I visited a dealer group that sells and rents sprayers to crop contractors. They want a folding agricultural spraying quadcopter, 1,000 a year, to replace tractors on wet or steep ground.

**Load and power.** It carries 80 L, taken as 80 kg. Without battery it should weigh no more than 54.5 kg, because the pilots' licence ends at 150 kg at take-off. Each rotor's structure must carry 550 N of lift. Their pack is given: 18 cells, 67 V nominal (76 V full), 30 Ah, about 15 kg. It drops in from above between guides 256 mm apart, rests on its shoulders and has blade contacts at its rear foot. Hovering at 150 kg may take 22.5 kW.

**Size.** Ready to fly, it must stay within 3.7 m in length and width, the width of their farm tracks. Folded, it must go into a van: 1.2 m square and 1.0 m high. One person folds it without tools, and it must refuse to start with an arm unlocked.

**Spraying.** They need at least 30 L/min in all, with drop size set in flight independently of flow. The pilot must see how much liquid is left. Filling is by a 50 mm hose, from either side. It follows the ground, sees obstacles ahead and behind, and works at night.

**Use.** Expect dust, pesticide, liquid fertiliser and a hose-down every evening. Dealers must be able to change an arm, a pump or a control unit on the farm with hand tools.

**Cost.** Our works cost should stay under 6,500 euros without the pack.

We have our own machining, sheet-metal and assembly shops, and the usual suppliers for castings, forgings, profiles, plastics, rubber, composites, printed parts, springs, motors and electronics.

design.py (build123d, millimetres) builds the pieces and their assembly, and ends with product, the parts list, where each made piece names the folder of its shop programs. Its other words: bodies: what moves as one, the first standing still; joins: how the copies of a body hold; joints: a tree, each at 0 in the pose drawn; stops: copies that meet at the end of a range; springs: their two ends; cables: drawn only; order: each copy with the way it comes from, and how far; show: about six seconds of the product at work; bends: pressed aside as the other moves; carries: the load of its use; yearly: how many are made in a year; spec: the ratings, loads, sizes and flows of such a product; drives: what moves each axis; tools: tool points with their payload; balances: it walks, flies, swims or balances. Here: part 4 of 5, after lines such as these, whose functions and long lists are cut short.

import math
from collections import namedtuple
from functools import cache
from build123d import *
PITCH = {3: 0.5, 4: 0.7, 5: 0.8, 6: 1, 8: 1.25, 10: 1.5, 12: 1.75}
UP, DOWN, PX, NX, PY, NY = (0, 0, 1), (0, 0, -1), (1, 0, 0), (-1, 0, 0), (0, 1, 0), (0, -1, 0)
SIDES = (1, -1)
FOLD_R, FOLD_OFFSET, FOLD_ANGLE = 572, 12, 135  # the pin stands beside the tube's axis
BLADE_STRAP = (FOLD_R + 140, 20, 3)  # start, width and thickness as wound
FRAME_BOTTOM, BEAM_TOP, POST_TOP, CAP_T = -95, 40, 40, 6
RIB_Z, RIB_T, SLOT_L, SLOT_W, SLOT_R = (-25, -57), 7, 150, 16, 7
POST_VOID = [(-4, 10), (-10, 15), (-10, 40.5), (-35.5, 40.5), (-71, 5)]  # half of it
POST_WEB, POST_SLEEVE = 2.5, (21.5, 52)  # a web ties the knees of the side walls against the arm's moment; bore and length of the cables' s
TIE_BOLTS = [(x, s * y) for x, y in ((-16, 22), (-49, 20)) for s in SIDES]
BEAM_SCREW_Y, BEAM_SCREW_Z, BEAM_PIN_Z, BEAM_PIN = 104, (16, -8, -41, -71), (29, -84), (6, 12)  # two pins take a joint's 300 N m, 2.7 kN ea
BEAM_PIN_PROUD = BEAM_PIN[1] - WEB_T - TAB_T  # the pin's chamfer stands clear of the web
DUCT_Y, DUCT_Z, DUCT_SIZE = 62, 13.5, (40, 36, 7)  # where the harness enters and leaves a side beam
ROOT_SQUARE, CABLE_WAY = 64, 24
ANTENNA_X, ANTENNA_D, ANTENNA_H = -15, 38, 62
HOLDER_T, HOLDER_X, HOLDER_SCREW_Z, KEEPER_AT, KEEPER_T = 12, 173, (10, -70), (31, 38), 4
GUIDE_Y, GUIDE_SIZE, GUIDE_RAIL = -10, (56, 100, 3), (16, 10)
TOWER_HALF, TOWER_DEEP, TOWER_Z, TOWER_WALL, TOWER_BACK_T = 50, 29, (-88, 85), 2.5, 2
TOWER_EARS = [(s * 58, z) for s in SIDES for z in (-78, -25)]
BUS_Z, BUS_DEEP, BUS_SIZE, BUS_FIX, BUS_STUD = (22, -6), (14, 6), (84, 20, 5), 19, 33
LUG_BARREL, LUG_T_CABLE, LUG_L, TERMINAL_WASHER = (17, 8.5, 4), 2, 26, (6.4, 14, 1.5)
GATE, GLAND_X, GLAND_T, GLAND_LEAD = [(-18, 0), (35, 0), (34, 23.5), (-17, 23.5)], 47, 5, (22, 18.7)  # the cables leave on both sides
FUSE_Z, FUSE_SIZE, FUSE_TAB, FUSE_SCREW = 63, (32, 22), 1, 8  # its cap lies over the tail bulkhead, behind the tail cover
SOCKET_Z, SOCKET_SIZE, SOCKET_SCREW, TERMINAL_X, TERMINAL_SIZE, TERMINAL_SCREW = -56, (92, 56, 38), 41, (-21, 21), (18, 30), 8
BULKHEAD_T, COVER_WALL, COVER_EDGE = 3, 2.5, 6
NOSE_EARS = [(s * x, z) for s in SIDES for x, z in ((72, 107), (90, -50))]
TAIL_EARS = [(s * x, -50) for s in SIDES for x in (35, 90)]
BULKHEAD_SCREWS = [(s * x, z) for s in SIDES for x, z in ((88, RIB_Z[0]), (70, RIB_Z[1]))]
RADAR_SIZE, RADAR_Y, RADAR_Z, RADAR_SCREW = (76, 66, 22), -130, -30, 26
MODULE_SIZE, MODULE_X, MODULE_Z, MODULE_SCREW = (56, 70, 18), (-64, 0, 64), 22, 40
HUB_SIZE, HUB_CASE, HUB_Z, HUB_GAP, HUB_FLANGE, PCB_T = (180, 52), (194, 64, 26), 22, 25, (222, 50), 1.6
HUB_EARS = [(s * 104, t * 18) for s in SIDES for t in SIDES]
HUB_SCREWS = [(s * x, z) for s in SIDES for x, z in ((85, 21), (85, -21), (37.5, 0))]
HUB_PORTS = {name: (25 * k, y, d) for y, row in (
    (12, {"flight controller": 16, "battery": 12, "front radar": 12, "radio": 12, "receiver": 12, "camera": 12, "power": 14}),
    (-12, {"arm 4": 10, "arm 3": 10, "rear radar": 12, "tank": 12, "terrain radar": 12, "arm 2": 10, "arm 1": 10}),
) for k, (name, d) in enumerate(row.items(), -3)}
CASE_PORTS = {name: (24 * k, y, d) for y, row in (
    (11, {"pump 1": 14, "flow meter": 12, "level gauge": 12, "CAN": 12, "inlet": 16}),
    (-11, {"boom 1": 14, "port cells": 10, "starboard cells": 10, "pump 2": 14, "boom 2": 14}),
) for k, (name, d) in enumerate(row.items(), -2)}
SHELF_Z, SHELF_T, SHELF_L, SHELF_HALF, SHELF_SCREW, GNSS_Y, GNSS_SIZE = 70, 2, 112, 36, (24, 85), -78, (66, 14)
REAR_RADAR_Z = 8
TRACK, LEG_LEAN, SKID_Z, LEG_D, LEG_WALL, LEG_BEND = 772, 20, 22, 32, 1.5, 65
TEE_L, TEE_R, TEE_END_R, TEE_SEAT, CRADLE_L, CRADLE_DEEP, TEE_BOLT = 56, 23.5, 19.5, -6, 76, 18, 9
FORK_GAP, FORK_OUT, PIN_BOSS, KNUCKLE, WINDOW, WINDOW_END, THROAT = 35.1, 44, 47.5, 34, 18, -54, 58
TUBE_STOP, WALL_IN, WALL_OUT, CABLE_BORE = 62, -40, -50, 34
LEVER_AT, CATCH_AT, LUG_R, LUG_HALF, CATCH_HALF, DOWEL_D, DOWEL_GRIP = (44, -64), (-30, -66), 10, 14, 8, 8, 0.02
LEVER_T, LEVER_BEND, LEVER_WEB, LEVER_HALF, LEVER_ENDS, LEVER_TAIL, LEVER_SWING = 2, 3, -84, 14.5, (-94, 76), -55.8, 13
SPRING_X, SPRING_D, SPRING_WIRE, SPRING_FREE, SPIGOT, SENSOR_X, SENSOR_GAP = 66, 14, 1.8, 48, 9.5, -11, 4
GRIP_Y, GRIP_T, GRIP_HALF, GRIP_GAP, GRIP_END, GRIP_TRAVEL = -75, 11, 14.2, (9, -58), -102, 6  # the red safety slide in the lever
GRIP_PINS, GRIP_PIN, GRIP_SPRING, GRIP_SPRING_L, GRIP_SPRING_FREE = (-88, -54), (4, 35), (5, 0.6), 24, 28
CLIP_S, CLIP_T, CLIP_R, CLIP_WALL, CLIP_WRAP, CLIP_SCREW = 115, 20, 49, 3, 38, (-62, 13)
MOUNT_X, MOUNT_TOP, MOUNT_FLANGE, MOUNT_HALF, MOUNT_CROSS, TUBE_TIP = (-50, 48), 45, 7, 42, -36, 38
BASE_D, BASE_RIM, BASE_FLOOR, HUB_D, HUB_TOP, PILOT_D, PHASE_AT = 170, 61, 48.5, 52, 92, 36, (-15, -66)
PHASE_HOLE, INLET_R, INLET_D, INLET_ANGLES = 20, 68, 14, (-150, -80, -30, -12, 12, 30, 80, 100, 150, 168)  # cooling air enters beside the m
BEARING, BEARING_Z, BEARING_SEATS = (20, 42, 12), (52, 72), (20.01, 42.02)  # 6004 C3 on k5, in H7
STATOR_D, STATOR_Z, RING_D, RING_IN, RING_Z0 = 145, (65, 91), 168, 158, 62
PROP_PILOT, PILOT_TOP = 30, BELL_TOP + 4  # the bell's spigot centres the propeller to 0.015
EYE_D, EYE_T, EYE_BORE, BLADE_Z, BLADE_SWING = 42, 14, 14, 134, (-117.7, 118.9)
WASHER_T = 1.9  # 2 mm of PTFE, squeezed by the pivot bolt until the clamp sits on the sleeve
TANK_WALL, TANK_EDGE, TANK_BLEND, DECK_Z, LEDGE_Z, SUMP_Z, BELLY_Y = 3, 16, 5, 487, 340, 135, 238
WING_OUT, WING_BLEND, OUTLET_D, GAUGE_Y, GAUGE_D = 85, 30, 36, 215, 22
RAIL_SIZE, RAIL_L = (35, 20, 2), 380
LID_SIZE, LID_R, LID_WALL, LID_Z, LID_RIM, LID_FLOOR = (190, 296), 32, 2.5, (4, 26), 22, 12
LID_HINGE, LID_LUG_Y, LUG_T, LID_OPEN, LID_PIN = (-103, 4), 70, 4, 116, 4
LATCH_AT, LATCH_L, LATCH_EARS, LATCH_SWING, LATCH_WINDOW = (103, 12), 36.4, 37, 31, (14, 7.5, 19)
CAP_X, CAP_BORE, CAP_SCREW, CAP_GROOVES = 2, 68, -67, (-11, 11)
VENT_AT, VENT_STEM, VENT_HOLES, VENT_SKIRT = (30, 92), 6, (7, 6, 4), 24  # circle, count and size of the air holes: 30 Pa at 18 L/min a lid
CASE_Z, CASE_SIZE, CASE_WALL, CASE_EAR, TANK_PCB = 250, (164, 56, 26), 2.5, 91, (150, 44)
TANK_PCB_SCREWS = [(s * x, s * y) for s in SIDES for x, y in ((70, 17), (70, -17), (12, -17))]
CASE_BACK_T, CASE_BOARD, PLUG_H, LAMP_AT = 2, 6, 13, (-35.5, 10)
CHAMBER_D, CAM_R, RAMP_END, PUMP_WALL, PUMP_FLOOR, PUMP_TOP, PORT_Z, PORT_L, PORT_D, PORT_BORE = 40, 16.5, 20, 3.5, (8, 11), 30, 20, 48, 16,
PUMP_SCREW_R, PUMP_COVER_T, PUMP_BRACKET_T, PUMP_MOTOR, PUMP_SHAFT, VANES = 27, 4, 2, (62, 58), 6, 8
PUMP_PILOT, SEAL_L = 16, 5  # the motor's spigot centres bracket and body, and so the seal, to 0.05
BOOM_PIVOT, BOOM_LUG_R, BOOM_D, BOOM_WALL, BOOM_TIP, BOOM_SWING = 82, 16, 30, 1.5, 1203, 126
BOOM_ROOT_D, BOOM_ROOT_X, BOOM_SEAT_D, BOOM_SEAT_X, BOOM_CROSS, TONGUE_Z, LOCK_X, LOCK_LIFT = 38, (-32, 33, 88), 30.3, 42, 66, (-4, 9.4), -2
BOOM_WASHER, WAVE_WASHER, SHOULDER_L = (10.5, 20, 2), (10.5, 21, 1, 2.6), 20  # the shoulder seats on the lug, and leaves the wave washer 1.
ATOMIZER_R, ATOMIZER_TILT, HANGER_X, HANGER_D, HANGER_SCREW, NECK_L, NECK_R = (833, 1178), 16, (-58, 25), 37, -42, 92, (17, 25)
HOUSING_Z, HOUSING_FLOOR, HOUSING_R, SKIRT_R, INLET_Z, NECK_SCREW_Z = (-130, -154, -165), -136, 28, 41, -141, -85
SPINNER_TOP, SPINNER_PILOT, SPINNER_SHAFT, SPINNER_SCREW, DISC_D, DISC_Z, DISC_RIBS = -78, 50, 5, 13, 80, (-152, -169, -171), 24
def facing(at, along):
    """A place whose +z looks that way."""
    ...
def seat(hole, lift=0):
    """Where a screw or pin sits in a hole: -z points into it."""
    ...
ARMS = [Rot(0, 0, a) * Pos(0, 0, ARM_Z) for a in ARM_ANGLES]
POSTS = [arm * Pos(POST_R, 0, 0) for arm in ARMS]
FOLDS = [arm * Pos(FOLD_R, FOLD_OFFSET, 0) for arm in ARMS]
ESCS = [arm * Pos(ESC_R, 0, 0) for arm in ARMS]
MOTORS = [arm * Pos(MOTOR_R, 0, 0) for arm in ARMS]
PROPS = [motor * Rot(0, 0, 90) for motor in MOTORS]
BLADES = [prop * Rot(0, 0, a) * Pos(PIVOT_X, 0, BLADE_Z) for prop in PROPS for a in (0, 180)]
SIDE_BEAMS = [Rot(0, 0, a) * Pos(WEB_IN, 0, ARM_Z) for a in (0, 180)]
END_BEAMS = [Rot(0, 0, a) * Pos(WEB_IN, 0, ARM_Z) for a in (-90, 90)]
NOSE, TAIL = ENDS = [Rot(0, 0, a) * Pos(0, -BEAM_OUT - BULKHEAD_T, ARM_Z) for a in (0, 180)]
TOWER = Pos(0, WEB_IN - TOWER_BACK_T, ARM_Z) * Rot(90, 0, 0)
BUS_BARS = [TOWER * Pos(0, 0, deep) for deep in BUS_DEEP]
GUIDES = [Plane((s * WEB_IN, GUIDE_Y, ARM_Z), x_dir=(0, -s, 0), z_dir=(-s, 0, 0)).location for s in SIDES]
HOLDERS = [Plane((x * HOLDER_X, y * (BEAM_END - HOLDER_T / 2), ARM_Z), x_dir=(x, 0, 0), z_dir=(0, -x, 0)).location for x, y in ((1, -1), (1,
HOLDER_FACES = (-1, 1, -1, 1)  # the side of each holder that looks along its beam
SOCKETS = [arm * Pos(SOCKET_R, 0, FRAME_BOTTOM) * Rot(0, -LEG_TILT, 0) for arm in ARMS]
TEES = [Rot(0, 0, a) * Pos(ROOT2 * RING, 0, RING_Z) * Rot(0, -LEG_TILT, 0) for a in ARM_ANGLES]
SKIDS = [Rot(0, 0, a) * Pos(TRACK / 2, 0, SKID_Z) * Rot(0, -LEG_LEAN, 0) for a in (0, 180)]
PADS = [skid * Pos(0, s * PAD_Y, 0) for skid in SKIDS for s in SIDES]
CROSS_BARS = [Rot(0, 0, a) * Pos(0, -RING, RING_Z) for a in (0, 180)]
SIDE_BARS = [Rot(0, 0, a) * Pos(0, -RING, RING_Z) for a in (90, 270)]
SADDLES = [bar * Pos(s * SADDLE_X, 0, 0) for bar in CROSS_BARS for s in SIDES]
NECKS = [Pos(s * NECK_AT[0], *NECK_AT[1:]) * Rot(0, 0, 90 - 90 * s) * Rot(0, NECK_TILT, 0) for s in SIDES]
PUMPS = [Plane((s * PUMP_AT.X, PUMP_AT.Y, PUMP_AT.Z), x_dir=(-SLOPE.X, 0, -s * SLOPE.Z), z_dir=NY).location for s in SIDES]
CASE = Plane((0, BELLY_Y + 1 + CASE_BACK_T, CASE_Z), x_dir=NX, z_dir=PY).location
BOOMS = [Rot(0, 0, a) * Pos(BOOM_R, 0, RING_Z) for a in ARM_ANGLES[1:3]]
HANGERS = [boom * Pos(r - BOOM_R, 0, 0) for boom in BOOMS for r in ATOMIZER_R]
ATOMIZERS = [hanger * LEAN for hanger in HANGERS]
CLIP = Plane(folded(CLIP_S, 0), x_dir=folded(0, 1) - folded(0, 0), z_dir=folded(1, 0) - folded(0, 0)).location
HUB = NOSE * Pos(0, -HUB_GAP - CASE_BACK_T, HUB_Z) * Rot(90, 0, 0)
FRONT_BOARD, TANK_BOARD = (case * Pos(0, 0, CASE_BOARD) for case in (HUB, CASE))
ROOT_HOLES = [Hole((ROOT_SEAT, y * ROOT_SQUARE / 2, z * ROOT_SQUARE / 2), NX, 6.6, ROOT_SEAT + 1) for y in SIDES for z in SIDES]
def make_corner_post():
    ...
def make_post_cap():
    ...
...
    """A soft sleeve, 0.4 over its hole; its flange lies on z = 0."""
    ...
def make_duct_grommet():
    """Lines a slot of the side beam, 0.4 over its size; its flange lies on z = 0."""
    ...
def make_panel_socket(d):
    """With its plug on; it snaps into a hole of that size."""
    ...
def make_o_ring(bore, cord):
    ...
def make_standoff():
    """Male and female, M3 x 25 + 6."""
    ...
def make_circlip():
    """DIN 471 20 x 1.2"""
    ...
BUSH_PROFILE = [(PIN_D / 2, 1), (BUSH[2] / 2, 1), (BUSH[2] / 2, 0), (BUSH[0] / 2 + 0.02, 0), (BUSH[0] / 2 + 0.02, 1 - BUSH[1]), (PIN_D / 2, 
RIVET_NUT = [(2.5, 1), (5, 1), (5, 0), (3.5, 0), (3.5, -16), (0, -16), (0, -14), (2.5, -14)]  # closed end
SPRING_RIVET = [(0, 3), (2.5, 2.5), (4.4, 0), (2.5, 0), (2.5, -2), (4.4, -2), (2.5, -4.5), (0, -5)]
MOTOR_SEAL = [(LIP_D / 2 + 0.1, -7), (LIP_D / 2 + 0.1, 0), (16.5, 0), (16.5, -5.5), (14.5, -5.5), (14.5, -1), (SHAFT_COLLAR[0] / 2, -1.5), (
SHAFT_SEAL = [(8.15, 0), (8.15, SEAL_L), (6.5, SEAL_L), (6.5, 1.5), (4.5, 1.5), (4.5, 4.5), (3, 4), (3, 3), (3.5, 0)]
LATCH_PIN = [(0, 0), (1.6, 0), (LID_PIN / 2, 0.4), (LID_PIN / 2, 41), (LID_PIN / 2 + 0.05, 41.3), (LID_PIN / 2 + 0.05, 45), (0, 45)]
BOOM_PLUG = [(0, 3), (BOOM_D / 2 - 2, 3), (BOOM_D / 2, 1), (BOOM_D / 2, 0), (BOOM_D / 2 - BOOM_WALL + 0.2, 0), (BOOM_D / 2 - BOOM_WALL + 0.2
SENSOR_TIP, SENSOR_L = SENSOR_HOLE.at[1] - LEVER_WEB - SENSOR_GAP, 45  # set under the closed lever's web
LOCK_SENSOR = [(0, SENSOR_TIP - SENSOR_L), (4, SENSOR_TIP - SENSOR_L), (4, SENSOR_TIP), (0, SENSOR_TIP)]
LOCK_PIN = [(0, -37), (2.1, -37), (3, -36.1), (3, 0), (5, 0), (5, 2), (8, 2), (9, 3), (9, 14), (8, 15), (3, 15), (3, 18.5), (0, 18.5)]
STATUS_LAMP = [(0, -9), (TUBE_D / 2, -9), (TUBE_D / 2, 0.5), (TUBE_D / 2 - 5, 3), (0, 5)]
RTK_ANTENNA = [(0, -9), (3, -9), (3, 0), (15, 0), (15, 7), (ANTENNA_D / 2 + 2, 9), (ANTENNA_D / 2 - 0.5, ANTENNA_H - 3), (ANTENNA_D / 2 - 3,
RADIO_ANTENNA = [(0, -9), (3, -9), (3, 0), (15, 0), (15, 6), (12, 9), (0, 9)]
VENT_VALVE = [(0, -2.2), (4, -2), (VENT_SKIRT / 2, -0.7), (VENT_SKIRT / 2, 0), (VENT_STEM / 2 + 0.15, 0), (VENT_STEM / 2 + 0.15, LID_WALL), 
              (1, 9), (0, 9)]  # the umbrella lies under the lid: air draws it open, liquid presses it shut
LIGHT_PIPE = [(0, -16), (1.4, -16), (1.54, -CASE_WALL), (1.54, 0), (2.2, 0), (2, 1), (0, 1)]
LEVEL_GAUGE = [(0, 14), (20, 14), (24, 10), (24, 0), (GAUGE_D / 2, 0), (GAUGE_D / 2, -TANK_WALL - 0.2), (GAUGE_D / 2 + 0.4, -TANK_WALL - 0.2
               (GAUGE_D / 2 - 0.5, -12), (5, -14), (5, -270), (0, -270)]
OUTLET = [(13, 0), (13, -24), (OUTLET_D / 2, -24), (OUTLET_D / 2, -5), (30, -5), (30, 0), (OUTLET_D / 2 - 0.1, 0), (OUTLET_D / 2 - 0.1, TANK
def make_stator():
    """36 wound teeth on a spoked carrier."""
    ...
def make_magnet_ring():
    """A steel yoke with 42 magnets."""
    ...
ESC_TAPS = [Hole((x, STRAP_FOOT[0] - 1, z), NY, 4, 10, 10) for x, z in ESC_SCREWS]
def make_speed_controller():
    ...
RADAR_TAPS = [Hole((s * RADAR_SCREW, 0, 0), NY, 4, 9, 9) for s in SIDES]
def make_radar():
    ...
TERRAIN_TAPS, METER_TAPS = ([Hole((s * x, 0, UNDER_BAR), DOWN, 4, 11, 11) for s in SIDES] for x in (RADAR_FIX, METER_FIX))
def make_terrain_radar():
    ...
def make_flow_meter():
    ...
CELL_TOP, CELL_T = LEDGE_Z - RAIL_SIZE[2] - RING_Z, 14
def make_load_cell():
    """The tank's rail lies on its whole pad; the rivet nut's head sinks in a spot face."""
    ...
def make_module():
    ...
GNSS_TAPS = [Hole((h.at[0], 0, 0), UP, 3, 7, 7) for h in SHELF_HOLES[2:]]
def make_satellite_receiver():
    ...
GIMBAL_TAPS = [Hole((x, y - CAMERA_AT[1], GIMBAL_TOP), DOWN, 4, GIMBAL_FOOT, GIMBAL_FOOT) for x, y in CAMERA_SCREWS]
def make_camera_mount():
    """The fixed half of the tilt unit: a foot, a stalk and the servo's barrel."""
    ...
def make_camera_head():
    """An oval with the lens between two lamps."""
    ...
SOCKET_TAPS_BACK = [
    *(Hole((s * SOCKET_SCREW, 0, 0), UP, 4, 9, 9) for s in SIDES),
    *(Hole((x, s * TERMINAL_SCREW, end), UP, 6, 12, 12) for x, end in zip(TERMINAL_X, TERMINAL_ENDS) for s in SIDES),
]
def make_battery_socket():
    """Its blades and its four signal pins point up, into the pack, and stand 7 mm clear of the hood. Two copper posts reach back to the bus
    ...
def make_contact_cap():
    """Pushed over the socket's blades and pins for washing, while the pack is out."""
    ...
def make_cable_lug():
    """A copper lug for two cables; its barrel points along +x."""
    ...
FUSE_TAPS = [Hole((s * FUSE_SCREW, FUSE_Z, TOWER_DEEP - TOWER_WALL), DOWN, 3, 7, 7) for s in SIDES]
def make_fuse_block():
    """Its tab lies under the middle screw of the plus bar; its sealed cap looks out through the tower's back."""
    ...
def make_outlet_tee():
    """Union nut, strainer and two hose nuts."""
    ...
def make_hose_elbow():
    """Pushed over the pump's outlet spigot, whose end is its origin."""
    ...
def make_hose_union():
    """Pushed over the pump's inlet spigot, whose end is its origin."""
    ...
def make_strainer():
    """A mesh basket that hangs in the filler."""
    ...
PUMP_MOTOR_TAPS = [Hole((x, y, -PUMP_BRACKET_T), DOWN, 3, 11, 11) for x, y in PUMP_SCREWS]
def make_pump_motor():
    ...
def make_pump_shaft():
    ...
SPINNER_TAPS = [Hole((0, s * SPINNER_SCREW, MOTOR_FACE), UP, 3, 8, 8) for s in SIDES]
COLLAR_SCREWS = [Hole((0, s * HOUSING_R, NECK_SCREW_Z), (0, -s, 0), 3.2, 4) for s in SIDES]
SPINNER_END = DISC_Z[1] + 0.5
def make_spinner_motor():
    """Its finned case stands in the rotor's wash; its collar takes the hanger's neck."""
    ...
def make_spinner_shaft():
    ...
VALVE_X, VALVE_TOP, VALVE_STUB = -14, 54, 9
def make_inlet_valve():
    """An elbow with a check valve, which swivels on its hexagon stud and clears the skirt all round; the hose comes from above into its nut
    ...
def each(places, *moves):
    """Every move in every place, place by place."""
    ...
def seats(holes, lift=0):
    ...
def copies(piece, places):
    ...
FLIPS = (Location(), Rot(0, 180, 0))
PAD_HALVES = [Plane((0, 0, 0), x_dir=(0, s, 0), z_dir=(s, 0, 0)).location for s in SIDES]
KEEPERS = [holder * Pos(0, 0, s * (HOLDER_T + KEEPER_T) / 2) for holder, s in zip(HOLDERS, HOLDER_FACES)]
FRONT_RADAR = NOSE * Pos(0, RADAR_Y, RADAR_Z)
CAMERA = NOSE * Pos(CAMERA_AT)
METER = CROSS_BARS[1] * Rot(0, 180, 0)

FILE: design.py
ELBOWS = [pump * Rot(0, 0, a) * Pos(PORT_L, 0, PORT_Z) for pump, a in zip(PUMPS, (180, 0))]
MODULES = [NOSE * Pos(x, 0, MODULE_Z) for x in MODULE_X]
LUGS = [*(BUS_BARS[0] * Pos(s * BUS_STUD, BUS_Z[0], 0) * Rot(180, 0, 90 - 90 * s) for s in SIDES),
        *(BUS_BARS[1] * Pos(s * BUS_STUD, BUS_Z[1], BUS_SIZE[2]) * Rot(0, 0, 90 - 90 * s) for s in SIDES)]
LUG_SEATS = [*each(LUGS, Pos(0, 0, LUG_T_CABLE)), BUS_BARS[0] * facing((0, BUS_Z[0], -FUSE_TAB), DOWN)]
POST_SEATS = [bar * facing((*at, 0), DOWN) for bar, screws in zip(BUS_BARS, TERMINALS) for at in screws]
GLANDS = [TOWER * Plane((x, 0, 0), x_dir=PY, z_dir=PX).location for x in (GLAND_X, -GLAND_X - GLAND_T)]
DUCTS = [Plane((0, s * DUCT_Y, DUCT_Z), x_dir=NY, z_dir=NX).location for s in SIDES]
PORTS = [(case, case_size[2], port) for case, case_size, ports in ((HUB, HUB_CASE, HUB_PORTS), (CASE, CASE_SIZE, CASE_PORTS)) for port in ports.values()]


def panel_sockets(size):
    return copies(make_panel_socket(size), [case * Pos(x, y, top) for case, top, (x, y, d) in PORTS if d == size])


if __name__ == "__main__":
    assembly = Compound(children=[
        *copies(make_corner_post(), POSTS),  # Corner post
        *copies(make_side_beam(), SIDE_BEAMS),  # Side beam
        *copies(make_end_beam(), END_BEAMS),  # End beam
        *copies(make_cap_screw(5, 10), each(SIDE_BEAMS + END_BEAMS, *seats(BEAM_HOLES))),  # Beam screw
        *copies(make_spring_pin(*BEAM_PIN), each(SIDE_BEAMS + END_BEAMS, *seats(BEAM_PINS, BEAM_PIN_PROUD))),  # Beam pin
        *copies(make_duct_grommet(), each(SIDE_BEAMS, *DUCTS)),  # Duct grommet
        *copies(make_grommet(CABLE_WAY, *POST_SLEEVE, 0), each(POSTS, facing((POST_VOID[-1][0] - 12, 0, 0), NX))),  # Post grommet
        *copies(make_post_cap(), each(POSTS, Pos(0, 0, POST_TOP))),  # Post cap
        *copies(make_cap_screw(6, 150), each(POSTS, *(Pos(x, y, POST_TOP + CAP_T) for x, y in TIE_BOLTS))),  # Tie bolt
        *copies(make_turned(RTK_ANTENNA), each(POSTS[::3], Pos(ANTENNA_X, 0, POST_TOP + CAP_T))),  # RTK antenna
        *copies(make_turned(RADIO_ANTENNA), each(POSTS[1:3], Pos(ANTENNA_X, 0, POST_TOP + CAP_T))),  # Radio antenna
        *copies(make_blade_holder(), HOLDERS),  # Blade holder
        *copies(make_button_screw(5, 18), [h * facing((0, z, s * HOLDER_T / 2), (0, 0, s)) for h, s in zip(HOLDERS, HOLDER_FACES) for z in HOLDER_SCREW_Z]),  # Holder screw
        *copies(make_blade_keeper(), KEEPERS),  # Blade keeper
        *copies(make_tapping_screw(3.5, 13), [k * facing((*KEEPER_AT, s * KEEPER_T / 2), (0, 0, s)) for k, s in zip(KEEPERS, HOLDER_FACES)]),  # Keeper screw
        *copies(make_battery_guide(), GUIDES),  # Battery guide
        *copies(make_button_screw(4, 10), each(GUIDES, *(Pos(0, z, GUIDE_SIZE[2]) for z in RIB_Z))),  # Guide screw
        TOWER * make_socket_tower(),  # Socket tower-1
        TOWER * make_tower_back(),  # Tower back-1
        *copies(make_tower_gland(), GLANDS),  # Tower gland
        *copies(make_button_screw(4, 12), each([TOWER], *(Pos(x, z, 3) for x, z in TOWER_EARS))),  # Tower screw
        TOWER * Pos(0, SOCKET_Z, TOWER_DEEP) * make_battery_socket(),  # Battery socket-1
        TOWER * Pos(0, SOCKET_Z, TOWER_DEEP) * make_contact_cap(),  # Contact cap-1
        *copies(make_button_screw(4, 10), each([TOWER], *(facing((s * SOCKET_SCREW, SOCKET_Z, TOWER_DEEP - TOWER_WALL), DOWN) for s in SIDES))),  # Socket screw
        BUS_BARS[0] * make_plus_bar(),  # Plus bar-1
        BUS_BARS[1] * make_minus_bar(),  # Minus bar-1
        *copies(make_tapping_screw(3.5, 13), [bar * facing((s * BUS_FIX, z, 0), DOWN) for bar, z in zip(BUS_BARS, BUS_Z) for s in SIDES]),  # Bus screw
        *copies(make_cable_lug(), LUGS),  # Cable lug
        TOWER * make_fuse_block(),  # Fuse block-1
        *copies(make_button_screw(3, 8), each([TOWER], *seats(FUSE_TAPS, TOWER_WALL))),  # Fuse screw
        *copies(make_ring(*TERMINAL_WASHER), LUG_SEATS + POST_SEATS),  # Terminal washer
        *copies(make_button_screw(6, 10), each(LUG_SEATS, Pos(0, 0, TERMINAL_WASHER[2]))),  # Lug screw
        *copies(make_button_screw(6, 16), each(POST_SEATS, Pos(0, 0, TERMINAL_WASHER[2]))),  # Terminal screw
        NOSE * make_nose_bulkhead(),  # Nose bulkhead-1
        TAIL * make_tail_bulkhead(),  # Tail bulkhead-1
        *copies(make_button_screw(4, 10), each(ENDS, *(facing((x, 0, z), NY) for x, z in BULKHEAD_SCREWS))),  # Bulkhead screw
        MODULES[0] * make_module(),  # Flight controller-1
        MODULES[1] * make_module(),  # Radio module-1
        MODULES[2] * make_module(),  # Power module-1
        *copies(make_cap_screw(3, 6), each([NOSE], *(facing((x, -3, z), NY) for x, z in MODULE_HOLES))),  # Module screw
        *copies(make_standoff(), each([HUB], *(Pos(x, z, -HUB_GAP - CASE_BACK_T) for x, z in HUB_EARS))),  # Standoff
        HUB * make_front_case(),  # Front case-1
        HUB * make_front_case_back(),  # Front case back-1
        *copies(make_cap_screw(3, 10), each([HUB], *(Pos(x, z, 3) for x, z in HUB_EARS))),  # Front case screw
        FRONT_BOARD * make_front_board(),  # Front board-1
        *copies(make_tapping_screw(2.9, 9.5), each([FRONT_BOARD], *(facing((x, z, 0), DOWN) for x, z in HUB_SCREWS))),  # Front board screw
        NOSE * make_receiver_shelf(),  # Receiver shelf-1
        *copies(make_button_screw(3, 5), each([NOSE], *seats(SHELF_HOLES[:2]))),  # Shelf screw
        NOSE * Pos(0, GNSS_Y, SHELF_Z + SHELF_T / 2) * make_satellite_receiver(),  # Satellite receiver-1
        *copies(make_cap_screw(3, 6), each([NOSE], *seats(SHELF_HOLES[2:]))),  # Receiver screw
        NOSE * make_nose_cover(),  # Nose cover-1
        TAIL * make_tail_cover(),  # Tail cover-1
        *copies(make_button_screw(3, 6), [end * facing((x, -3, z), NY) for end, ears in zip(ENDS, (NOSE_EARS, TAIL_EARS)) for x, z in ears]),  # Cover screw
        NOSE * make_chin_bracket(),  # Chin bracket-1
        *copies(make_button_screw(4, 30), each([NOSE], *seats(CHIN_HOLES[:2], BULKHEAD_T + FLANGE_W))),  # Chin screw
        *copies(make_radar(), [FRONT_RADAR, TAIL * Pos(0, 0, REAR_RADAR_Z)]),  # Radar
        *copies(make_button_screw(4, 8), [*each([NOSE], *seats(CHIN_HOLES[2:4])), *each([TAIL], *(facing((s * RADAR_SCREW, BULKHEAD_T, REAR_RADAR_Z), PY) for s in SIDES))]),  # Radar screw
        CAMERA * make_camera_mount(),  # Camera mount-1
        CAMERA * make_camera_head(),  # Camera head-1
        *copies(make_button_screw(4, 10), each([NOSE], *seats(CHIN_HOLES[4:]))),  # Camera screw
        *copies(make_leg_socket(), SOCKETS),  # Leg socket
        *copies(make_landing_frame(), SKIDS),  # Landing frame
        *copies(make_front_tee(), TEES[::3]),  # Front tee
        *copies(make_rear_tee(), TEES[1:3]),  # Rear tee
        *copies(make_countersunk_screw(5, 45), [*each(SOCKETS, seat(SOCKET_CROSS[0])), *each(TEES, seat(TEE_HOLES[0]))]),  # Leg screw
        *copies(make_foot_pad(), each(PADS, *PAD_HALVES)),  # Foot pad
        *copies(make_button_screw(4, 45), each(PADS, *seats(PAD_HOLES, PAD_SEAT - SKID_Z))),  # Pad screw
        *copies(make_lock_nut(), each(PADS, *(facing((-PAD_SEAT, h.at[1], 0), NX) for h in PAD_HOLES))),  # Pad nut
        *copies(make_cross_bar(), CROSS_BARS),  # Cross bar
        *copies(make_side_bar(), SIDE_BARS),  # Side bar
        *copies(make_cap_screw(5, 12), each(CROSS_BARS + SIDE_BARS, *seats(BAR_HOLES[1::2]))),  # Bar screw
        *copies(make_tank_saddle(), SADDLES),  # Tank saddle
        *copies(make_load_cell(), SADDLES),  # Load cell
        *copies(make_button_screw(5, 60), each(SADDLES, *seats(SADDLE_HOLES[::2], CELL_T))),  # Saddle screw
        *copies(make_cap_screw(5, 25), seats(TANK_NUTS[:4], RAIL_SIZE[2] + CELL_T)),  # Cell screw
        CROSS_BARS[0] * make_terrain_radar(),  # Terrain radar-1
        METER * make_flow_meter(),  # Flow meter-1
        *copies(make_cap_screw(4, 10), each(CROSS_BARS[:1], *seats(RADAR_HOLES[1::2])) + each([METER], *seats(METER_HOLES[1::2]))),  # Sensor screw
        Pos(0, 0, 0) * make_tank(),  # Tank-1
        *copies(make_baffle(), BAFFLES),  # Baffle
        *copies(make_tank_rail(), RAILS),  # Tank rail
        *copies(make_turned(RIVET_NUT), NUT_SEATS),  # Rivet nut
        seat(GAUGE_HOLE) * make_turned(LEVEL_GAUGE),  # Level gauge-1
        Pos(0, 0, SUMP_Z) * make_turned(OUTLET),  # Tank outlet-1
        Pos(0, 0, SUMP_Z) * make_outlet_tee(),  # Outlet tee-1
        *copies(make_filler_collar(), NECKS),  # Filler collar
        *copies(make_strainer(), NECKS),  # Strainer
        *copies(make_lid(), NECKS),  # Lid
        *copies(make_lid_gasket(), each(NECKS, Pos(0, 0, LID_Z[1] - LID_WALL - GASKET_T))),  # Lid gasket
        *copies(make_filler_cap(), NECKS),  # Filler cap
        *copies(make_tapping_screw(2.9, 9.5), each(NECKS, Pos(CAP_SCREW, 0, LID_Z[1] + 3))),  # Strap screw
        *copies(make_turned(VENT_VALVE), each(NECKS, Pos(*VENT_AT, LID_FLOOR - LID_WALL))),  # Vent valve
        *copies(make_lid_latch(), NECKS),  # Lid latch
        *copies(make_lid_spring(), each(NECKS, COIL)),  # Lid spring
        *copies(make_dowel(LID_PIN, 12), each(NECKS, *seats(LID_HOLES[:2], -12))),  # Lid pin
        *copies(make_turned(LATCH_PIN), each(NECKS, facing((LATCH_AT[0], -22.5, LATCH_AT[1]), PY))),  # Latch pin
        CASE * make_board_case(),  # Board case-1
        CASE * make_case_back(),  # Case back-1
        CASE * Pos(*LAMP_AT, CASE_SIZE[2]) * make_turned(LIGHT_PIPE),  # Light pipe-1
        TANK_BOARD * make_tank_board(),  # Tank board-1
        *copies(make_tapping_screw(2.9, 9.5), each([TANK_BOARD], *(facing((x, y, 0), DOWN) for x, y in TANK_PCB_SCREWS))),  # Tank board screw
        *panel_sockets(16),  # Main socket
        *panel_sockets(14),  # Power socket
        *panel_sockets(12),  # Signal socket
        *panel_sockets(10),  # Small socket
        *copies(make_button_screw(5, 12), seats(TANK_NUTS[8:], 4 + CASE_BACK_T) + seats(TANK_NUTS[4:8], 1 + PUMP_BRACKET_T)),  # Tank screw
        *copies(make_pump_bracket(), PUMPS),  # Pump bracket
        *copies(make_pump_motor(), PUMPS),  # Pump motor
        *copies(make_pump_shaft(), PUMPS),  # Pump shaft
        *copies(make_pump_body(), PUMPS),  # Pump body
        *copies(make_turned(SHAFT_SEAL), each(PUMPS, Pos(0, 0, PUMP_FLOOR[0] - SEAL_L))),  # Shaft seal
        *copies(make_impeller_hub(), PUMPS),  # Impeller hub
        *copies(make_impeller(), PUMPS),  # Impeller
        *copies(make_o_ring(*PUMP_ORING), each(PUMPS, Pos(0, 0, PUMP_TOP + 0.575))),  # Pump O-ring
        *copies(make_pump_cover(), PUMPS),  # Pump cover
        *copies(make_cap_screw(3, 45), each(PUMPS, *(Pos(x, y, PUMP_TOP + PUMP_COVER_T) for x, y in PUMP_SCREWS))),  # Pump screw
        *copies(make_hose_elbow(), ELBOWS),  # Hose elbow
        *copies(make_hose_union(), each(ELBOWS, facing((-2 * PORT_L, 0, 0), NX))),  # Hose union
        *copies(make_ring(*BOOM_WASHER), each(BOOMS, Pos(0, 0, TEE_SEAT), Pos(0, 0, TONGUE_Z[1]))),  # Boom washer
        *copies(make_boom_root(), BOOMS),  # Boom root
        *copies(make_wave_washer(), each(BOOMS, Pos(0, 0, TONGUE_Z[1] + BOOM_WASHER[2]))),  # Boom spring washer
        *copies(make_shoulder_screw(), each(BOOMS, Pos(0, 0, TEE_SEAT + SHOULDER_L))),  # Boom pivot
        *copies(make_turned(LOCK_PIN), each(BOOMS, seat(BOOM_ROOT_HOLES[1]))),  # Boom lock pin
        *copies(make_boom(), BOOMS),  # Boom
        *copies(make_countersunk_screw(5, 40), each(BOOMS, seat(BOOM_CROSS_HOLES[0]))),  # Boom screw
        *copies(make_turned(BOOM_PLUG), each(BOOMS, facing((BOOM_TUBE[1], 0, 0), PX))),  # Boom plug
        *copies(make_grommet(10, 6, 3.5), each(BOOMS, facing((BOOM_LEAD_X, 0, -BOOM_D / 2), DOWN))),  # Boom grommet
        *copies(make_hanger_left(), HANGERS),  # Hanger left
        *copies(make_hanger_right(), HANGERS),  # Hanger right
        *copies(make_button_screw(4, 45), each(HANGERS, seat(HANGER_HOLES[0]))),  # Hanger screw
        *copies(make_lock_nut(), each(HANGERS, facing((HANGER_SCREW, -HANGER_D / 2, 0), NY))),  # Hanger nut
        *copies(make_atomizer_housing(), ATOMIZERS),  # Atomizer housing
        *copies(make_tapping_screw(2.9, 9.5), each(ATOMIZERS, *seats(COLLAR_SCREWS))),  # Neck screw
        *copies(make_spinner_motor(), ATOMIZERS),  # Atomizer motor
        *copies(make_spinner_shaft(), ATOMIZERS),  # Atomizer shaft
        *copies(make_cap_screw(3, 8), each(ATOMIZERS, *seats(SPINNER_TAPS, 2.5))),  # Atomizer motor screw
        *copies(make_spray_disc(), ATOMIZERS),  # Spray disc
        *copies(make_button_screw(3, 8), each(ATOMIZERS, facing((0, 0, DISC_Z[2]), DOWN))),  # Disc screw
        *copies(make_inlet_valve(), each(ATOMIZERS, Pos(INLET_X, 0, INLET_Z))),  # Inlet valve
        *copies(make_root_socket(), POSTS),  # Root socket
        *copies(make_cap_screw(6, 25), each(POSTS, *seats(ROOT_HOLES))),  # Root screw
        *copies(make_inner_tube(), POSTS),  # Inner tube
        *copies(make_hinge_inner(), FOLDS),  # Hinge inner
        *copies(make_countersunk_screw(5, 16), each(POSTS, *seats(ROOT_CROSS_HOLES))),  # Root pin screw
        *copies(make_button_screw(5, 8), each(FOLDS, *seats(INNER_CROSS)) + each(FOLDS, *seats(OUTER_CROSS))),  # Tube screw
        *copies(make_turned(BUSH_PROFILE), each(each(FOLDS, *FLIPS), Pos(0, 0, KNUCKLE))),  # Hinge bush
        *copies(make_dowel(DOWEL_D, 36), [*each(FOLDS, Pos(*CATCH_AT, -18)), *each(FOLDS, Pos(*LEVER_AT, -18))]),  # Latch dowel
        *copies(make_turned(LOCK_SENSOR), each(FOLDS, seat(SENSOR_HOLE))),  # Lock sensor
        *copies(make_thin_nut(), each(FOLDS, facing((SENSOR_X, WALL_IN, 0), PY))),  # Sensor nut
        *copies(make_stowage_clip(), each(FOLDS, CLIP)),  # Stowage clip
        *copies(make_cap_screw(5, 12), each(FOLDS, *seats(CLIP_HOLES, CLIP_WALL + 1))),  # Clip screw
        *copies(make_hinge_outer(), FOLDS),  # Hinge outer
        *copies(make_hinge_pin(), each(FOLDS, *FLIPS)),  # Hinge pin
        *copies(make_clip_ring(PIN_GROOVE[0], 18.5, 1.1, 7.6), each(each(FOLDS, *FLIPS), Pos(0, 0, PIN_GROOVE[1]))),  # Pin clip
        *copies(make_latch_lever(), FOLDS),  # Latch lever
        *copies(make_latch_grip(), FOLDS),  # Latch grip
        *copies(make_spring_pin(*GRIP_PIN), each(FOLDS, *(Pos(x, GRIP_Y, GRIP_PIN[1] / 2) for x in GRIP_PINS))),  # Grip pin
        *copies(make_grip_spring(), each(FOLDS, facing((GRIP_SPRING_X, GRIP_Y, 0), PX))),  # Grip spring
        *copies(make_turned(SPRING_RIVET), each(FOLDS, facing((SPRING_X, LEVER_WEB, 0), PY))),  # Spring rivet
        *copies(make_latch_spring(), each(FOLDS, facing((SPRING_X, LEVER_WEB, 0), PY))),  # Latch spring
        *copies(make_outer_tube(), MOTORS),  # Outer tube

        *copies(make_blade_strap(), each(ARMS, Pos(BLADE_STRAP[0], 0, 0))),  # Blade strap
        *copies(make_speed_controller(), ESCS),  # Speed controller
        *copies(make_controller_saddle(), ESCS),  # Controller saddle
        *copies(make_cap_screw(4, 12), each(ESCS, *seats(STRAP_HOLES))),  # Controller screw
        *copies(make_motor_mount(), MOTORS),  # Motor mount
        *copies(make_countersunk_screw(5, 80), each(MOTORS, seat(MOUNT_CROSS_HOLES[0]))),  # Mount screw
        *copies(make_turned(STATUS_LAMP), each(MOTORS, facing((MOUNT_X[1], 0, 0), PX))),  # Status lamp
        *copies(make_motor_base(), MOTORS),  # Motor base
        *copies(make_cap_screw(6, 20), each(MOTORS, *seats(MOUNT_HOLES))),  # Motor screw
        *copies(make_grommet(PHASE_HOLE, 16, BASE_FLOOR - MOUNT_TOP), each(MOTORS, Pos(*PHASE_AT, BASE_FLOOR))),  # Grommet
        *copies(make_stator(), MOTORS),  # Stator
        *copies(make_ring(27.1, BEARING[1], BEARING[2]), each(MOTORS, *(Pos(0, 0, z) for z in BEARING_Z))),  # Bearing outer ring
        *copies(make_ring(BEARING[0], 27, BEARING[2]), each(MOTORS, *(Pos(0, 0, z) for z in BEARING_Z))),  # Bearing inner ring
        *copies(make_bearing_spacer(), MOTORS),  # Bearing spacer
        *copies(make_shaft_spacer(), MOTORS),  # Shaft spacer
        *copies(make_bearing_cover(), MOTORS),  # Bearing cover
        *copies(make_turned(MOTOR_SEAL), each(MOTORS, Pos(0, 0, HUB_TOP))),  # Motor seal
        *copies(make_motor_shaft(), PROPS),  # Motor shaft
        *copies(make_circlip(), each(PROPS, Pos(0, 0, SHAFT_GROOVE[2] - 1.2))),  # Shaft circlip
        *copies(make_rotor_bell(), PROPS),  # Rotor bell
        *copies(make_ring(8.4, 24, 2), each(PROPS, Pos(0, 0, PILOT_TOP))),  # Shaft washer
        *copies(make_cap_screw(8, 16), each(PROPS, Pos(0, 0, PILOT_TOP + 2))),  # Shaft screw
        *copies(make_magnet_ring(), PROPS),  # Magnet ring
        *copies(make_cooling_cover(), PROPS),  # Cooling cover
        *copies(make_lower_clamp(), PROPS),  # Lower clamp
        *copies(make_upper_clamp(), PROPS),  # Upper clamp
        *copies(make_cap_screw(6, 50), each(PROPS, *seats(CLAMP_SCREW_HOLES))),  # Propeller screw
        *copies(make_pivot_sleeve(), BLADES),  # Pivot sleeve
        *copies(make_ring(EYE_BORE, WASHER_D - 4, WASHER_T), each(each(BLADES, *FLIPS), Pos(0, 0, EYE_T / 2))),  # Blade washer
        *copies(make_cap_screw(8, 40), each(PROPS, *seats(PIVOT_HOLES))),  # Pivot bolt
        *copies(make_blade_cw(), BLADES[0:2] + BLADES[4:6]),  # Blade CW
        *copies(make_blade_ccw(), BLADES[2:4] + BLADES[6:8]),  # Blade CCW
    ])


# ---------------------------------------------------------------- product
ANODISED, PAINTED, BLACK, RED, WHITE = "#2b2b2e anodised aluminium", "#2b2b2e paint", "#222224 plastic", "#e8404c plastic", "#e6e6ec plastic"
ALU, PROFILE, SHEET, NYLON = "aluminium 6061-T6", "aluminium 6063-T6", "aluminium 5052-H32", "PA6-GF30"
MADE = {
    (ALU, ANODISED): ["Corner post", "Leg socket", "Front tee", "Rear tee", "Cross bar", "Side bar", "Boom root", "Boom", "Root socket",
                      "Hinge inner", "Hinge outer", "Motor mount", "Rotor bell", "Lower clamp", "Upper clamp", "Landing frame", "Tank saddle"],
    (ALU, "aluminium"): ["Bearing spacer", "Shaft spacer", "Bearing cover"],
    (PROFILE, ANODISED): ["Side beam", "End beam", "Chin bracket", "Controller saddle", "Lid latch", "Tank rail"],
    (SHEET, ANODISED): ["Post cap", "Nose bulkhead", "Tail bulkhead", "Receiver shelf", "Pump bracket", "Case back", "Front case back"],
    ("aluminium A380", PAINTED): ["Motor base"],
    ("stainless steel 303", "stainless steel"): ["Pivot sleeve"],
    ("stainless steel 420", "stainless steel"): ["Hinge pin", "Motor shaft"],
    ("stainless steel 420", PAINTED): ["Latch lever"],
    ("stainless steel 304", "stainless steel"): ["Latch spring", "Grip spring", "Lid spring"],
    ("copper", "tin"): ["Plus bar", "Minus bar"],
    (NYLON, BLACK): ["Blade holder", "Battery guide", "Cooling cover", "Hanger left", "Hanger right", "Atomizer housing", "Board case", "Front case"],
    (NYLON, RED): ["Latch grip"],
    (NYLON + " V0", "#38383c plastic"): ["Socket tower"],
    ("PC V0", BLACK): ["Tower back"],
    ("PPS-GF40", BLACK): ["Impeller hub"],
    ("ASA", WHITE): ["Nose cover", "Tail cover"],
    ("HDPE", "#dedce2 plastic"): ["Tank", "Baffle"],
    ("HDPE", BLACK): ["Filler collar"],
    ("PP-GF30", BLACK): ["Lid", "Pump body", "Pump cover"],
    ("acetal (POM)", BLACK): ["Spray disc"],
    ("TPU", BLACK): ["Stowage clip"],
    ("TPU", RED): ["Blade keeper", "Filler cap"],
    ("rubber EPDM", "black rubber"): ["Foot pad", "Tower gland"],
    ("foam", "black rubber"): ["Lid gasket"],
    ("rubber FKM", "black rubber"): ["Impeller"],
    ("FR4", "green"): ["Front board", "Tank board"],
}
STANDARD = {
    "ISO4762 M3x6": ["Module screw", "Receiver screw"], "ISO4762 M3x8": ["Atomizer motor screw"], "ISO4762 M3x10": ["Front case screw"], "ISO4762 M3x45": ["Pump screw"],
    "ISO4762 M4x10": ["Sensor screw"], "ISO4762 M4x12": ["Controller screw"], "ISO4762 M5x10": ["Beam screw"], "ISO4762 M5x12": ["Clip screw", "Bar screw"],
    "ISO4762 M5x25": ["Cell screw"], "ISO4762 M6x20": ["Motor screw"],
    "ISO4762 M6x25": ["Root screw"], "ISO4762 M6x50": ["Propeller screw"], "ISO4762 M6x150": ["Tie bolt"], "ISO4762 M8x16": ["Shaft screw"], "ISO4762 M8x40": ["Pivot bolt"],
    "ISO7380 M3x8": ["Disc screw", "Fuse screw"], "ISO7380 M3x5": ["Shelf screw"], "ISO7380 M3x6": ["Cover screw"], "ISO7380 M4x8": ["Radar screw"],
    "ISO7380 M4x10": ["Guide screw", "Camera screw", "Socket screw", "Bulkhead screw"], "ISO7380 M4x12": ["Tower screw"], "ISO7380 M4x30": ["Chin screw"],
    "ISO7380 M4x45": ["Pad screw", "Hanger screw"], "ISO7380 M5x8": ["Tube screw"], "ISO7380 M5x12": ["Tank screw"],
    "ISO7380 M5x18": ["Holder screw"], "ISO7380 M5x60": ["Saddle screw"], "ISO7380 M6x10": ["Lug screw"], "ISO7380 M6x16": ["Terminal screw"],
    "ISO10642 M5x40": ["Boom screw"], "ISO10642 M5x45": ["Leg screw"], "ISO10642 M5x16": ["Root pin screw"], "ISO10642 M5x80": ["Mount screw"],
    "TAPPING 2.9x9.5": ["Neck screw", "Front board screw", "Tank board screw", "Strap screw"], "TAPPING 3.5x13": ["Bus screw", "Keeper screw"],
    "ISO10511 M4": ["Pad nut", "Hanger nut"], "ISO4035 M8x1": ["Sensor nut"],
    "ISO2338 8x36": ["Latch dowel"], "DIN6799 9": ["Pin clip"],
    "RIVET 5x2": ["Spring rivet"], "BEARING 6004 2RS C3": ["Bearing outer ring", "Bearing inner ring"],
    "NYLON M10": ["Boom washer"],
}


def thread(d, start, end, male=False, pitch=None):
    return {"male": male, "d": d, "pitch": pitch or PITCH[d], "from": list(start), "to": list(end)}


def tapped(holes):
    return [thread(h.d, Vector(h.at), Vector(h.at) + Vector(h.along).normalized() * h.tap) for h in holes]


def unit(name, material, finish, grams, threads=()):
    return {"bought": name, "material": material, "finish": finish, "grams": grams, **({"threads": threads} if threads else {})}


def standard(size):
    """Fasteners are stainless, and the machine screws are locked against shaking by a patch on their thread."""
    if not size.startswith(("ISO", "TAPPING")):
        return {"bought": size}
    return {"bought": f"{size} stainless" + ", locking patch" * size.startswith(("ISO4762", "ISO7380", "ISO10642")), "finish": "stainless steel"}


MOTOR = "frameless outer-rotor brushless motor 145 x 26, 68 rpm/V, 67 V 4900 W"
PUMP_DRIVE = "sealed brushless pump motor 67 V 200 W with driver"
SPINNER_DRIVE = "sealed brushless atomizer motor 67 V 260 W, 16000 rpm, with driver, in a finned case"
GIMBAL = "tilting camera with two headlights and servo, 12 V 12 W"
CARBON, PROPELLER = "carbon fibre laminate", "carbon laminate folding propeller blade 63 x 17 inch, {}, with a bonded eye bush, balanced in pairs, 2500 rpm"
UNITS = {
    "Blade CW": unit(PROPELLER.format("clockwise"), CARBON, "#66666c plastic", 360),
    "Blade CCW": unit(PROPELLER.format("anticlockwise"), CARBON, "#66666c plastic", 360),
    "Inner tube": unit("roll-wrapped carbon tube 60 x 2.5, ground outside, cut to length and drilled", CARBON, "#38383b plastic", 175),
    "Outer tube": unit("roll-wrapped carbon tube 60 x 2, ground outside, cut to length and drilled", CARBON, "#38383b plastic", 335),
    "Blade strap": unit("hook-and-loop strap 20 x 600", "fabric", "#1c1c1e fabric", 8),
    "Grip pin": unit("slotted spring pin ISO 8752 4 x 35, heavy duty, stainless", "stainless spring steel", "stainless steel", 2.1),
    "Beam pin": unit("slotted spring pin ISO 8752 6 x 12, heavy duty, stainless", "stainless spring steel", "stainless steel", 1.6),
    "Duct grommet": unit("push-in edge grommet for a 40 x 36 opening", "rubber EPDM", "black rubber", 2),
    "Stator": unit(MOTOR, "copper", "copper", 1500),
    "Magnet ring": unit(MOTOR, "steel", "#38383c paint", 950),
    "Speed controller": unit("potted FOC speed controller 18S 67 V, 200 A, 360 A peak a phase, PWM input and serial feedback", "aluminium", ANODISED, 640, tapped(ESC_TAPS)),
    "Status lamp": unit("LED status lamp 12 V 2 W, plug for a 60 mm tube", "PC", "#1c1c1e plastic", 25),
    "Lock sensor": unit("inductive sensor M8 x 1, 45 long, range 6 mm, 12 V", "stainless steel", "stainless steel", 12, [thread(8, (0, 0, SENSOR_TIP - SENSOR_L), (0, 0, SENSOR_TIP), True, SENSOR_HOLE.fine)]),
    "Hinge bush": unit("flanged composite bush 12 x 14 x 12, flange 20", "mild steel strip with sintered bronze and PTFE lining", "tin-plated steel", 4.9),
    "Grommet": unit("push-in cable grommet for a 20 mm hole, bore 16", "rubber EPDM", "black rubber", 1),
    "Post grommet": unit("push-in cable sleeve for a 24 mm hole, bore 21.5, 52 long", "rubber EPDM", "black rubber", 6),
    "Boom grommet": unit("push-in cable grommet for a 10 mm hole, bore 6", "rubber EPDM", "black rubber", 0.5),
    "Lid pin": unit("grooved pin 4 x 12, ISO 8741, stainless", "stainless steel", "stainless steel", 1.2),
    "Latch pin": unit("hinge pin 4 x 45, knurled at one end, stainless", "stainless steel", "stainless steel", 4.4),
    "Boom plug": unit("tube end plug for 30 x 1.5", "rubber EPDM", "black rubber", 4),
    "Shaft circlip": unit("shaft circlip DIN 471 20 x 1.2, groove 19 x 1.3", "spring steel", "blackened spring steel", 1.3),
    "Shaft washer": unit("large washer ISO 7093 M8, 8.4 x 24 x 2", "stainless steel", "stainless steel", 6),
    "Blade washer": unit("ptfe washer 14 x 30 x 2", "PTFE", BLACK, 2.4),
    "RTK antenna": unit("helical RTK antenna, M6 stud", "ASA", WHITE, 45, [thread(6, (0, 0, 0), (0, 0, -9), True)]),
    "Radio antenna": unit("low-profile 2.4 GHz antenna, M6 stud", "ASA", "#55555a plastic", 15, [thread(6, (0, 0, 0), (0, 0, -9), True)]),
    "Battery socket": unit("blade battery socket 80 V, 400 A, 650 A for 30 s, with a sealed flange, two posts for M6 screws, and signal contacts on a CAN lead", "PBT", BLACK, 330,
                           tapped(SOCKET_TAPS_BACK)),
    "Contact cap": unit("moulded rubber cap for the battery socket's blades and pins", "rubber EPDM", "black rubber", 60),
    "Cable lug": unit("copper cable lug M6, 2 x 16 mm2, in an adhesive-lined sleeve", "copper", RED, 13),
    "Terminal washer": unit("conical spring washer DIN 6796 M6, 6.4 x 14 x 1.5, pressed flat", "stainless spring steel", "stainless steel", 1.4),
    "Fuse block": unit("sealed two-way fuse holder with a copper tab, fuses 80 V 30 A and 3 A", "copper", BLACK, 28, tapped(FUSE_TAPS)),
    "Flight controller": unit("sealed flight control module 12 V 5 W, two CAN ports, six PWM outputs", "aluminium", ANODISED, 110),
    "Radio module": unit("sealed radio, video and RTK module 12 V 6 W", "aluminium", ANODISED, 100),
    "Power module": unit("sealed power management module, 67 V to 12 V 8 A, fused", "aluminium", ANODISED, 130),
    "Standoff": unit("male-female hexagon standoff M3 x 25 + 6, 5.5 across flats, brass", "brass", "brass", 5.57,
                     [thread(3, (0, 0, -0.75), (0, 0, -6), True), thread(3, (0, 0, HUB_GAP), (0, 0, HUB_GAP - 6))]),
    "Satellite receiver": unit("satellite receiver with compass, 12 V 1 W", "ABS", BLACK, 45, tapped(GNSS_TAPS)),
    "Radar": unit("sealed obstacle radar 12 V 3 W, CAN with a switched terminator", "PBT", "#4a4a4e plastic", 110, tapped(RADAR_TAPS)),
    "Terrain radar": unit("sealed terrain radar 12 V 3 W, CAN with a switched terminator", "PBT", BLACK, 110, tapped(TERRAIN_TAPS)),
    "Camera mount": unit(GIMBAL, "aluminium", BLACK, 50, tapped(GIMBAL_TAPS)),
    "Camera head": unit(GIMBAL, "aluminium", "#18181a plastic", 110),
    "Flow meter": unit("two-channel electromagnetic flow meter 12 V 1 W, 2 x 20 L/min, with hose nuts", "PP", BLACK, 180, tapped(METER_TAPS)),
    "Load cell": unit("cranked beam load cell 50 kg", "aluminium", ANODISED, 90),
    "Rivet nut": unit("closed-end sealing rivet nut M5, flat head, stainless", "stainless steel", "stainless steel", 3, [thread(5, (0, 0, 1), (0, 0, -14))]),
    "Level gauge": unit("capacitive level gauge 270 mm, push-in with its seal, 12 V", "PP", BLACK, 70),
    "Tank outlet": unit("spin-weld tank outlet M36 x 2", "HDPE", WHITE, 22, [thread(OUTLET_D, (0, 0, -5), (0, 0, -24), True, 2)]),
    "Outlet tee": unit("strainer tee with union nut M36 x 2 and its gasket, nuts for two 20 x 16 hoses", "PP", BLACK, 70, [thread(OUTLET_D, (0, 0, -8), (0, 0, -24), False, 2)]),
    "Hose elbow": unit("push-in elbow 16 mm with collet and seal, nut for a 16 x 12 hose", "PP", BLACK, 14),
    "Hose union": unit("push-in union 16 mm with collet and seal, nut for a 20 x 16 hose", "PP", BLACK, 12),
    "Strainer": unit("mesh strainer basket 100 x 210", "PP", BLACK, 45),
    "Vent valve": unit("umbrella vent valve 24 mm for a 6 mm hole, opens at 3 mbar, fkm", "rubber FKM", "black rubber", 1.5),
    "Main socket": unit("sealed snap-in panel socket 16 mm with its locking plug, two contacts of 30 A or twenty of 2 A", "PA6", BLACK, 10),
    "Power socket": unit("sealed snap-in panel socket 14 mm with its locking plug, four contacts of 12 A", "PA6", BLACK, 8),
    "Signal socket": unit("sealed snap-in panel socket 12 mm with its locking plug, up to six contacts, keyed for each use", "PA6", BLACK, 6),
    "Small socket": unit("sealed snap-in panel socket 10 mm with its locking plug, four contacts", "PA6", BLACK, 4),
    "Light pipe": unit("sealed press-in light pipe 3 x 16, ribbed", "PC", "clear", 0.2),
    "Pump motor": unit(PUMP_DRIVE, "aluminium", ANODISED, 420, tapped(PUMP_MOTOR_TAPS)),
    "Pump shaft": unit(PUMP_DRIVE, "stainless steel", "stainless steel", 12),
    "Motor seal": unit("rotary shaft seal 25 x 37 x 7, type A, fkm", "rubber FKM", "black rubber", 8),
    "Shaft seal": unit("rotary shaft seal 6 x 16 x 5, type A, fkm", "rubber FKM", "black rubber", 2),
    "Pump O-ring": unit("O-ring 42 x 1.5, fkm", "rubber FKM", "black rubber", 0.4),
    "Atomizer motor": unit(SPINNER_DRIVE, "aluminium", ANODISED, 260, tapped(SPINNER_TAPS)),
    "Atomizer shaft": unit(SPINNER_DRIVE, "stainless steel", "stainless steel", 9, [thread(3, (0, 0, SPINNER_END), (0, 0, SPINNER_END + 8))]),
    "Inlet valve": unit("swivel elbow check valve M10 with its sealing ring, nut for a 10 x 8 hose", "PP", BLACK, 12, [thread(10, (0, 0, 0), (VALVE_STUB, 0, 0), True)]),
    "Boom pivot": unit("shoulder screw 10 x 20, M8, ISO 7379, stainless", "stainless steel", "stainless steel", 26, [thread(8, (0, 0, -SHOULDER_L), (0, 0, -SHOULDER_L - 13), True)]),
    "Boom spring washer": unit("wave spring washer DIN137 B 10.5 x 21 x 1, for M10, stainless", "stainless spring steel", "stainless steel", 2),
    "Boom lock pin": unit("ball lock pin 6 x 30, stainless", "stainless steel", "blackened steel", 14),
}
GRADES = {"Stowage clip": "72 Shore D", "Blade keeper": "90 Shore A", "Filler cap": "85 Shore A", "Lid gasket": "closed-cell EPDM, ASTM D1056 2A3"}
PIECES = {
    **{name: {"folder": name.lower().replace(" ", "_"), "material": material, "finish": finish, **({"grade": GRADES[name]} if name in GRADES else {})}
       for (material, finish), names in MADE.items() for name in names},
    **{name: standard(size) for size, names in STANDARD.items() for name in names},
    **UNITS,
}


def named(name, *numbers):
    return [f"{name}-{n}" for n in numbers]


def share(k, **counts):
    """The copies that belong to the k-th of several like units, each of which has so many of a piece."""
    return [f"{name.replace('_', ' ')}-{k * count + n + 1}" for name, count in counts.items() for n in range(count)]


def sockets_of(case):
    """The copies of the panel sockets in a board case."""
    kinds = {16: "Main socket", 14: "Power socket", 12: "Signal socket", 10: "Small socket"}
    return [f"{kind}-{n}" for size, kind in kinds.items() for n, port in enumerate((port for port in PORTS if port[2][2] == size), 1) if port[0] is case]


def point(place, at=(0, 0, 0)):
    return [round(v, 3) for v in (place * Pos(at)).position]


def way(place, along):
    return [round(v, 5) for v in ((place * Pos(along)).position - place.position).normalized()]


def hinge(name, on, place, at=(0, 0, 0), axis=UP, **words):
    return {"name": name, "type": "hinge", "on": on, "moves": name, "at": point(place, at), "axis": way(place, axis), **words}


WORLD = Location()
FOUR, TWO = range(4), range(2)
HANDS = (-1, 1, -1, 1)  # the rotors' directions of rotation, seen from above
BLADE_COPIES = [named("Blade CCW" if hand > 0 else "Blade CW", k // 2 * 2 + 1, k // 2 * 2 + 2) for k, hand in enumerate(HANDS)]
BLADES_FOLDED = [{f"blade {2 * k + 1}": 90, f"blade {2 * k + 2}": -90} for k in FOUR]

bodies = {"frame": ["Tank-1"], "camera": ["Camera head-1"]}
joints = [hinge("camera", "frame", CAMERA, axis=PX, range=[-15, 75])]
drives = [{"joint": "camera", "by": ["Camera mount-1", "Camera head-1"], "rated": 0.3, "peak": 0.6, "speed": 120}]
stops, springs, joins = [], [], []


def join(how, first, second):
    """Each of the first copies to the second."""
    joins.extend([copy, second, how] for copy in ([first] if isinstance(first, str) else first))


for k in FOUR:
    n = k + 1
    arm, latch, grip, rotor, spinner = f"arm {n}", f"latch {n}", f"grip {n}", f"rotor {n}", f"atomizer {n}"
    bodies[arm] = [*share(k, Hinge_outer=1, Hinge_pin=2, Pin_clip=2, Latch_spring=1, Outer_tube=1, Blade_strap=1, Speed_controller=1, Controller_saddle=1, Controller_screw=4,
                          Motor_mount=1, Mount_screw=1, Status_lamp=1, Motor_base=1, Motor_screw=4, Grommet=1, Stator=1, Bearing_outer_ring=2, Bearing_spacer=1, Bearing_cover=1, Motor_seal=1),
                   f"Latch dowel-{n + 4}", *share(k + 4, Tube_screw=2)]
    bodies[latch] = share(k, Latch_lever=1, Grip_pin=2, Grip_spring=1, Spring_rivet=1)
    bodies[grip] = [f"Latch grip-{n}"]
    bodies[rotor] = share(k, Rotor_bell=1, Magnet_ring=1, Motor_shaft=1, Bearing_inner_ring=2, Shaft_spacer=1, Shaft_circlip=1, Shaft_washer=1, Shaft_screw=1, Cooling_cover=1,
                          Lower_clamp=1, Upper_clamp=1, Propeller_screw=4, Pivot_sleeve=2, Blade_washer=4, Pivot_bolt=2)
    bodies[spinner] = share(k, Spray_disc=1, Atomizer_shaft=1, Disc_screw=1)
    joints += [
        hinge(arm, "frame", FOLDS[k], range=[0, FOLD_ANGLE], after={grip: GRIP_TRAVEL, latch: LEVER_SWING, **BLADES_FOLDED[k]}, holds_by=[f"Latch lever-{n}", f"Latch dowel-{n}"]),
        hinge(latch, arm, FOLDS[k], (*LEVER_AT, 0), range=[0, LEVER_SWING], after={grip: GRIP_TRAVEL}),
        {"name": grip, "type": "slide", "on": latch, "moves": grip, "at": point(FOLDS[k], (GRIP_PINS[0], GRIP_Y, 0)), "axis": way(FOLDS[k], NX), "range": [0, GRIP_TRAVEL]},
        hinge(rotor, arm, MOTORS[k], (0, 0, STATOR_Z[0])),
    ]
    for j, copy in enumerate(BLADE_COPIES[k], 2 * k):
        swing = sorted(HANDS[k] * a for a in BLADE_SWING)
        bodies[f"blade {j + 1}"] = [copy]
        joints.append(hinge(f"blade {j + 1}", rotor, BLADES[j], range=swing, holds_by=[f"Blade washer-{2 * j + 1}", copy]))
        stops += [{"joint": f"blade {j + 1}", "at": a, "between": [copy, f"Lower clamp-{n}"]} for a in swing]
    stops += [{"joint": arm, "at": 0, "between": [f"Hinge outer-{n}", f"Hinge inner-{n}"]},
              {"joint": arm, "at": FOLD_ANGLE, "between": [f"Hinge outer-{n}", f"Stowage clip-{n}"]},
              {"joint": latch, "at": 0, "between": [f"Latch lever-{n}", f"Latch dowel-{n}"]},
              {"joint": latch, "at": LEVER_SWING, "between": [f"Latch lever-{n}", f"Hinge outer-{n}"]},
              *({"joint": grip, "at": at, "between": [f"Latch grip-{n}", f"Grip pin-{2 * n}"]} for at in (0, GRIP_TRAVEL))]
    springs += [{"copy": f"Latch spring-{n}", "from": [arm, point(FOLDS[k], (SPRING_X, WALL_OUT, 0))], "to": [latch, point(FOLDS[k], (SPRING_X, LEVER_WEB, 0))]},
                {"copy": f"Grip spring-{n}", "from": [latch, point(FOLDS[k], (GRIP_SPRING_X, GRIP_Y, 0))], "to": [grip, point(FOLDS[k], (GRIP_SPRING_X + GRIP_SPRING_L, GRIP_Y, 0))]}]
    drives += [{"joint": rotor, "by": [f"Stator-{n}", f"Magnet ring-{n}"], "rated": 24, "peak": 42, "speed": 15000},
               {"joint": spinner, "by": [f"Atomizer motor-{n}", f"Atomizer shaft-{n}"], "rated": 0.25, "peak": 0.5, "speed": 96000}]
    join("glue", share(k, Root_socket=1, Hinge_inner=1), f"Inner tube-{n}")
    join("glue", share(k, Hinge_outer=1, Motor_mount=1), f"Outer tube-{n}")
    join("press", [*share(k, Hinge_bush=2), f"Latch dowel-{n}"], f"Hinge inner-{n}")
    join("press", [*share(k, Hinge_pin=2), f"Latch dowel-{n + 4}"], f"Hinge outer-{n}")
    for clip, pin in zip(share(k, Pin_clip=2), share(k, Hinge_pin=2)):
        join("snap", clip, pin)
    join("press", f"Post grommet-{n}", f"Corner post-{n}")
    join("crimp", f"Spring rivet-{n}", f"Latch lever-{n}")
    join("press", share(k, Grip_pin=2), f"Latch lever-{n}")
    join("tie", f"Blade strap-{n}", f"Outer tube-{n}")
    join("clamp", f"Controller saddle-{n}", f"Outer tube-{n}")
    join("glue", f"Status lamp-{n}", f"Motor mount-{n}")
    join("glue", f"Stator-{n}", f"Motor base-{n}")
    join("press", share(k, Grommet=1, Motor_seal=1), f"Motor base-{n}")
    join("press", share(k, Rotor_bell=1, Bearing_inner_ring=2), f"Motor shaft-{n}")
    join("snap", f"Shaft circlip-{n}", f"Motor shaft-{n}")
    join("glue", f"Magnet ring-{n}", f"Rotor bell-{n}")
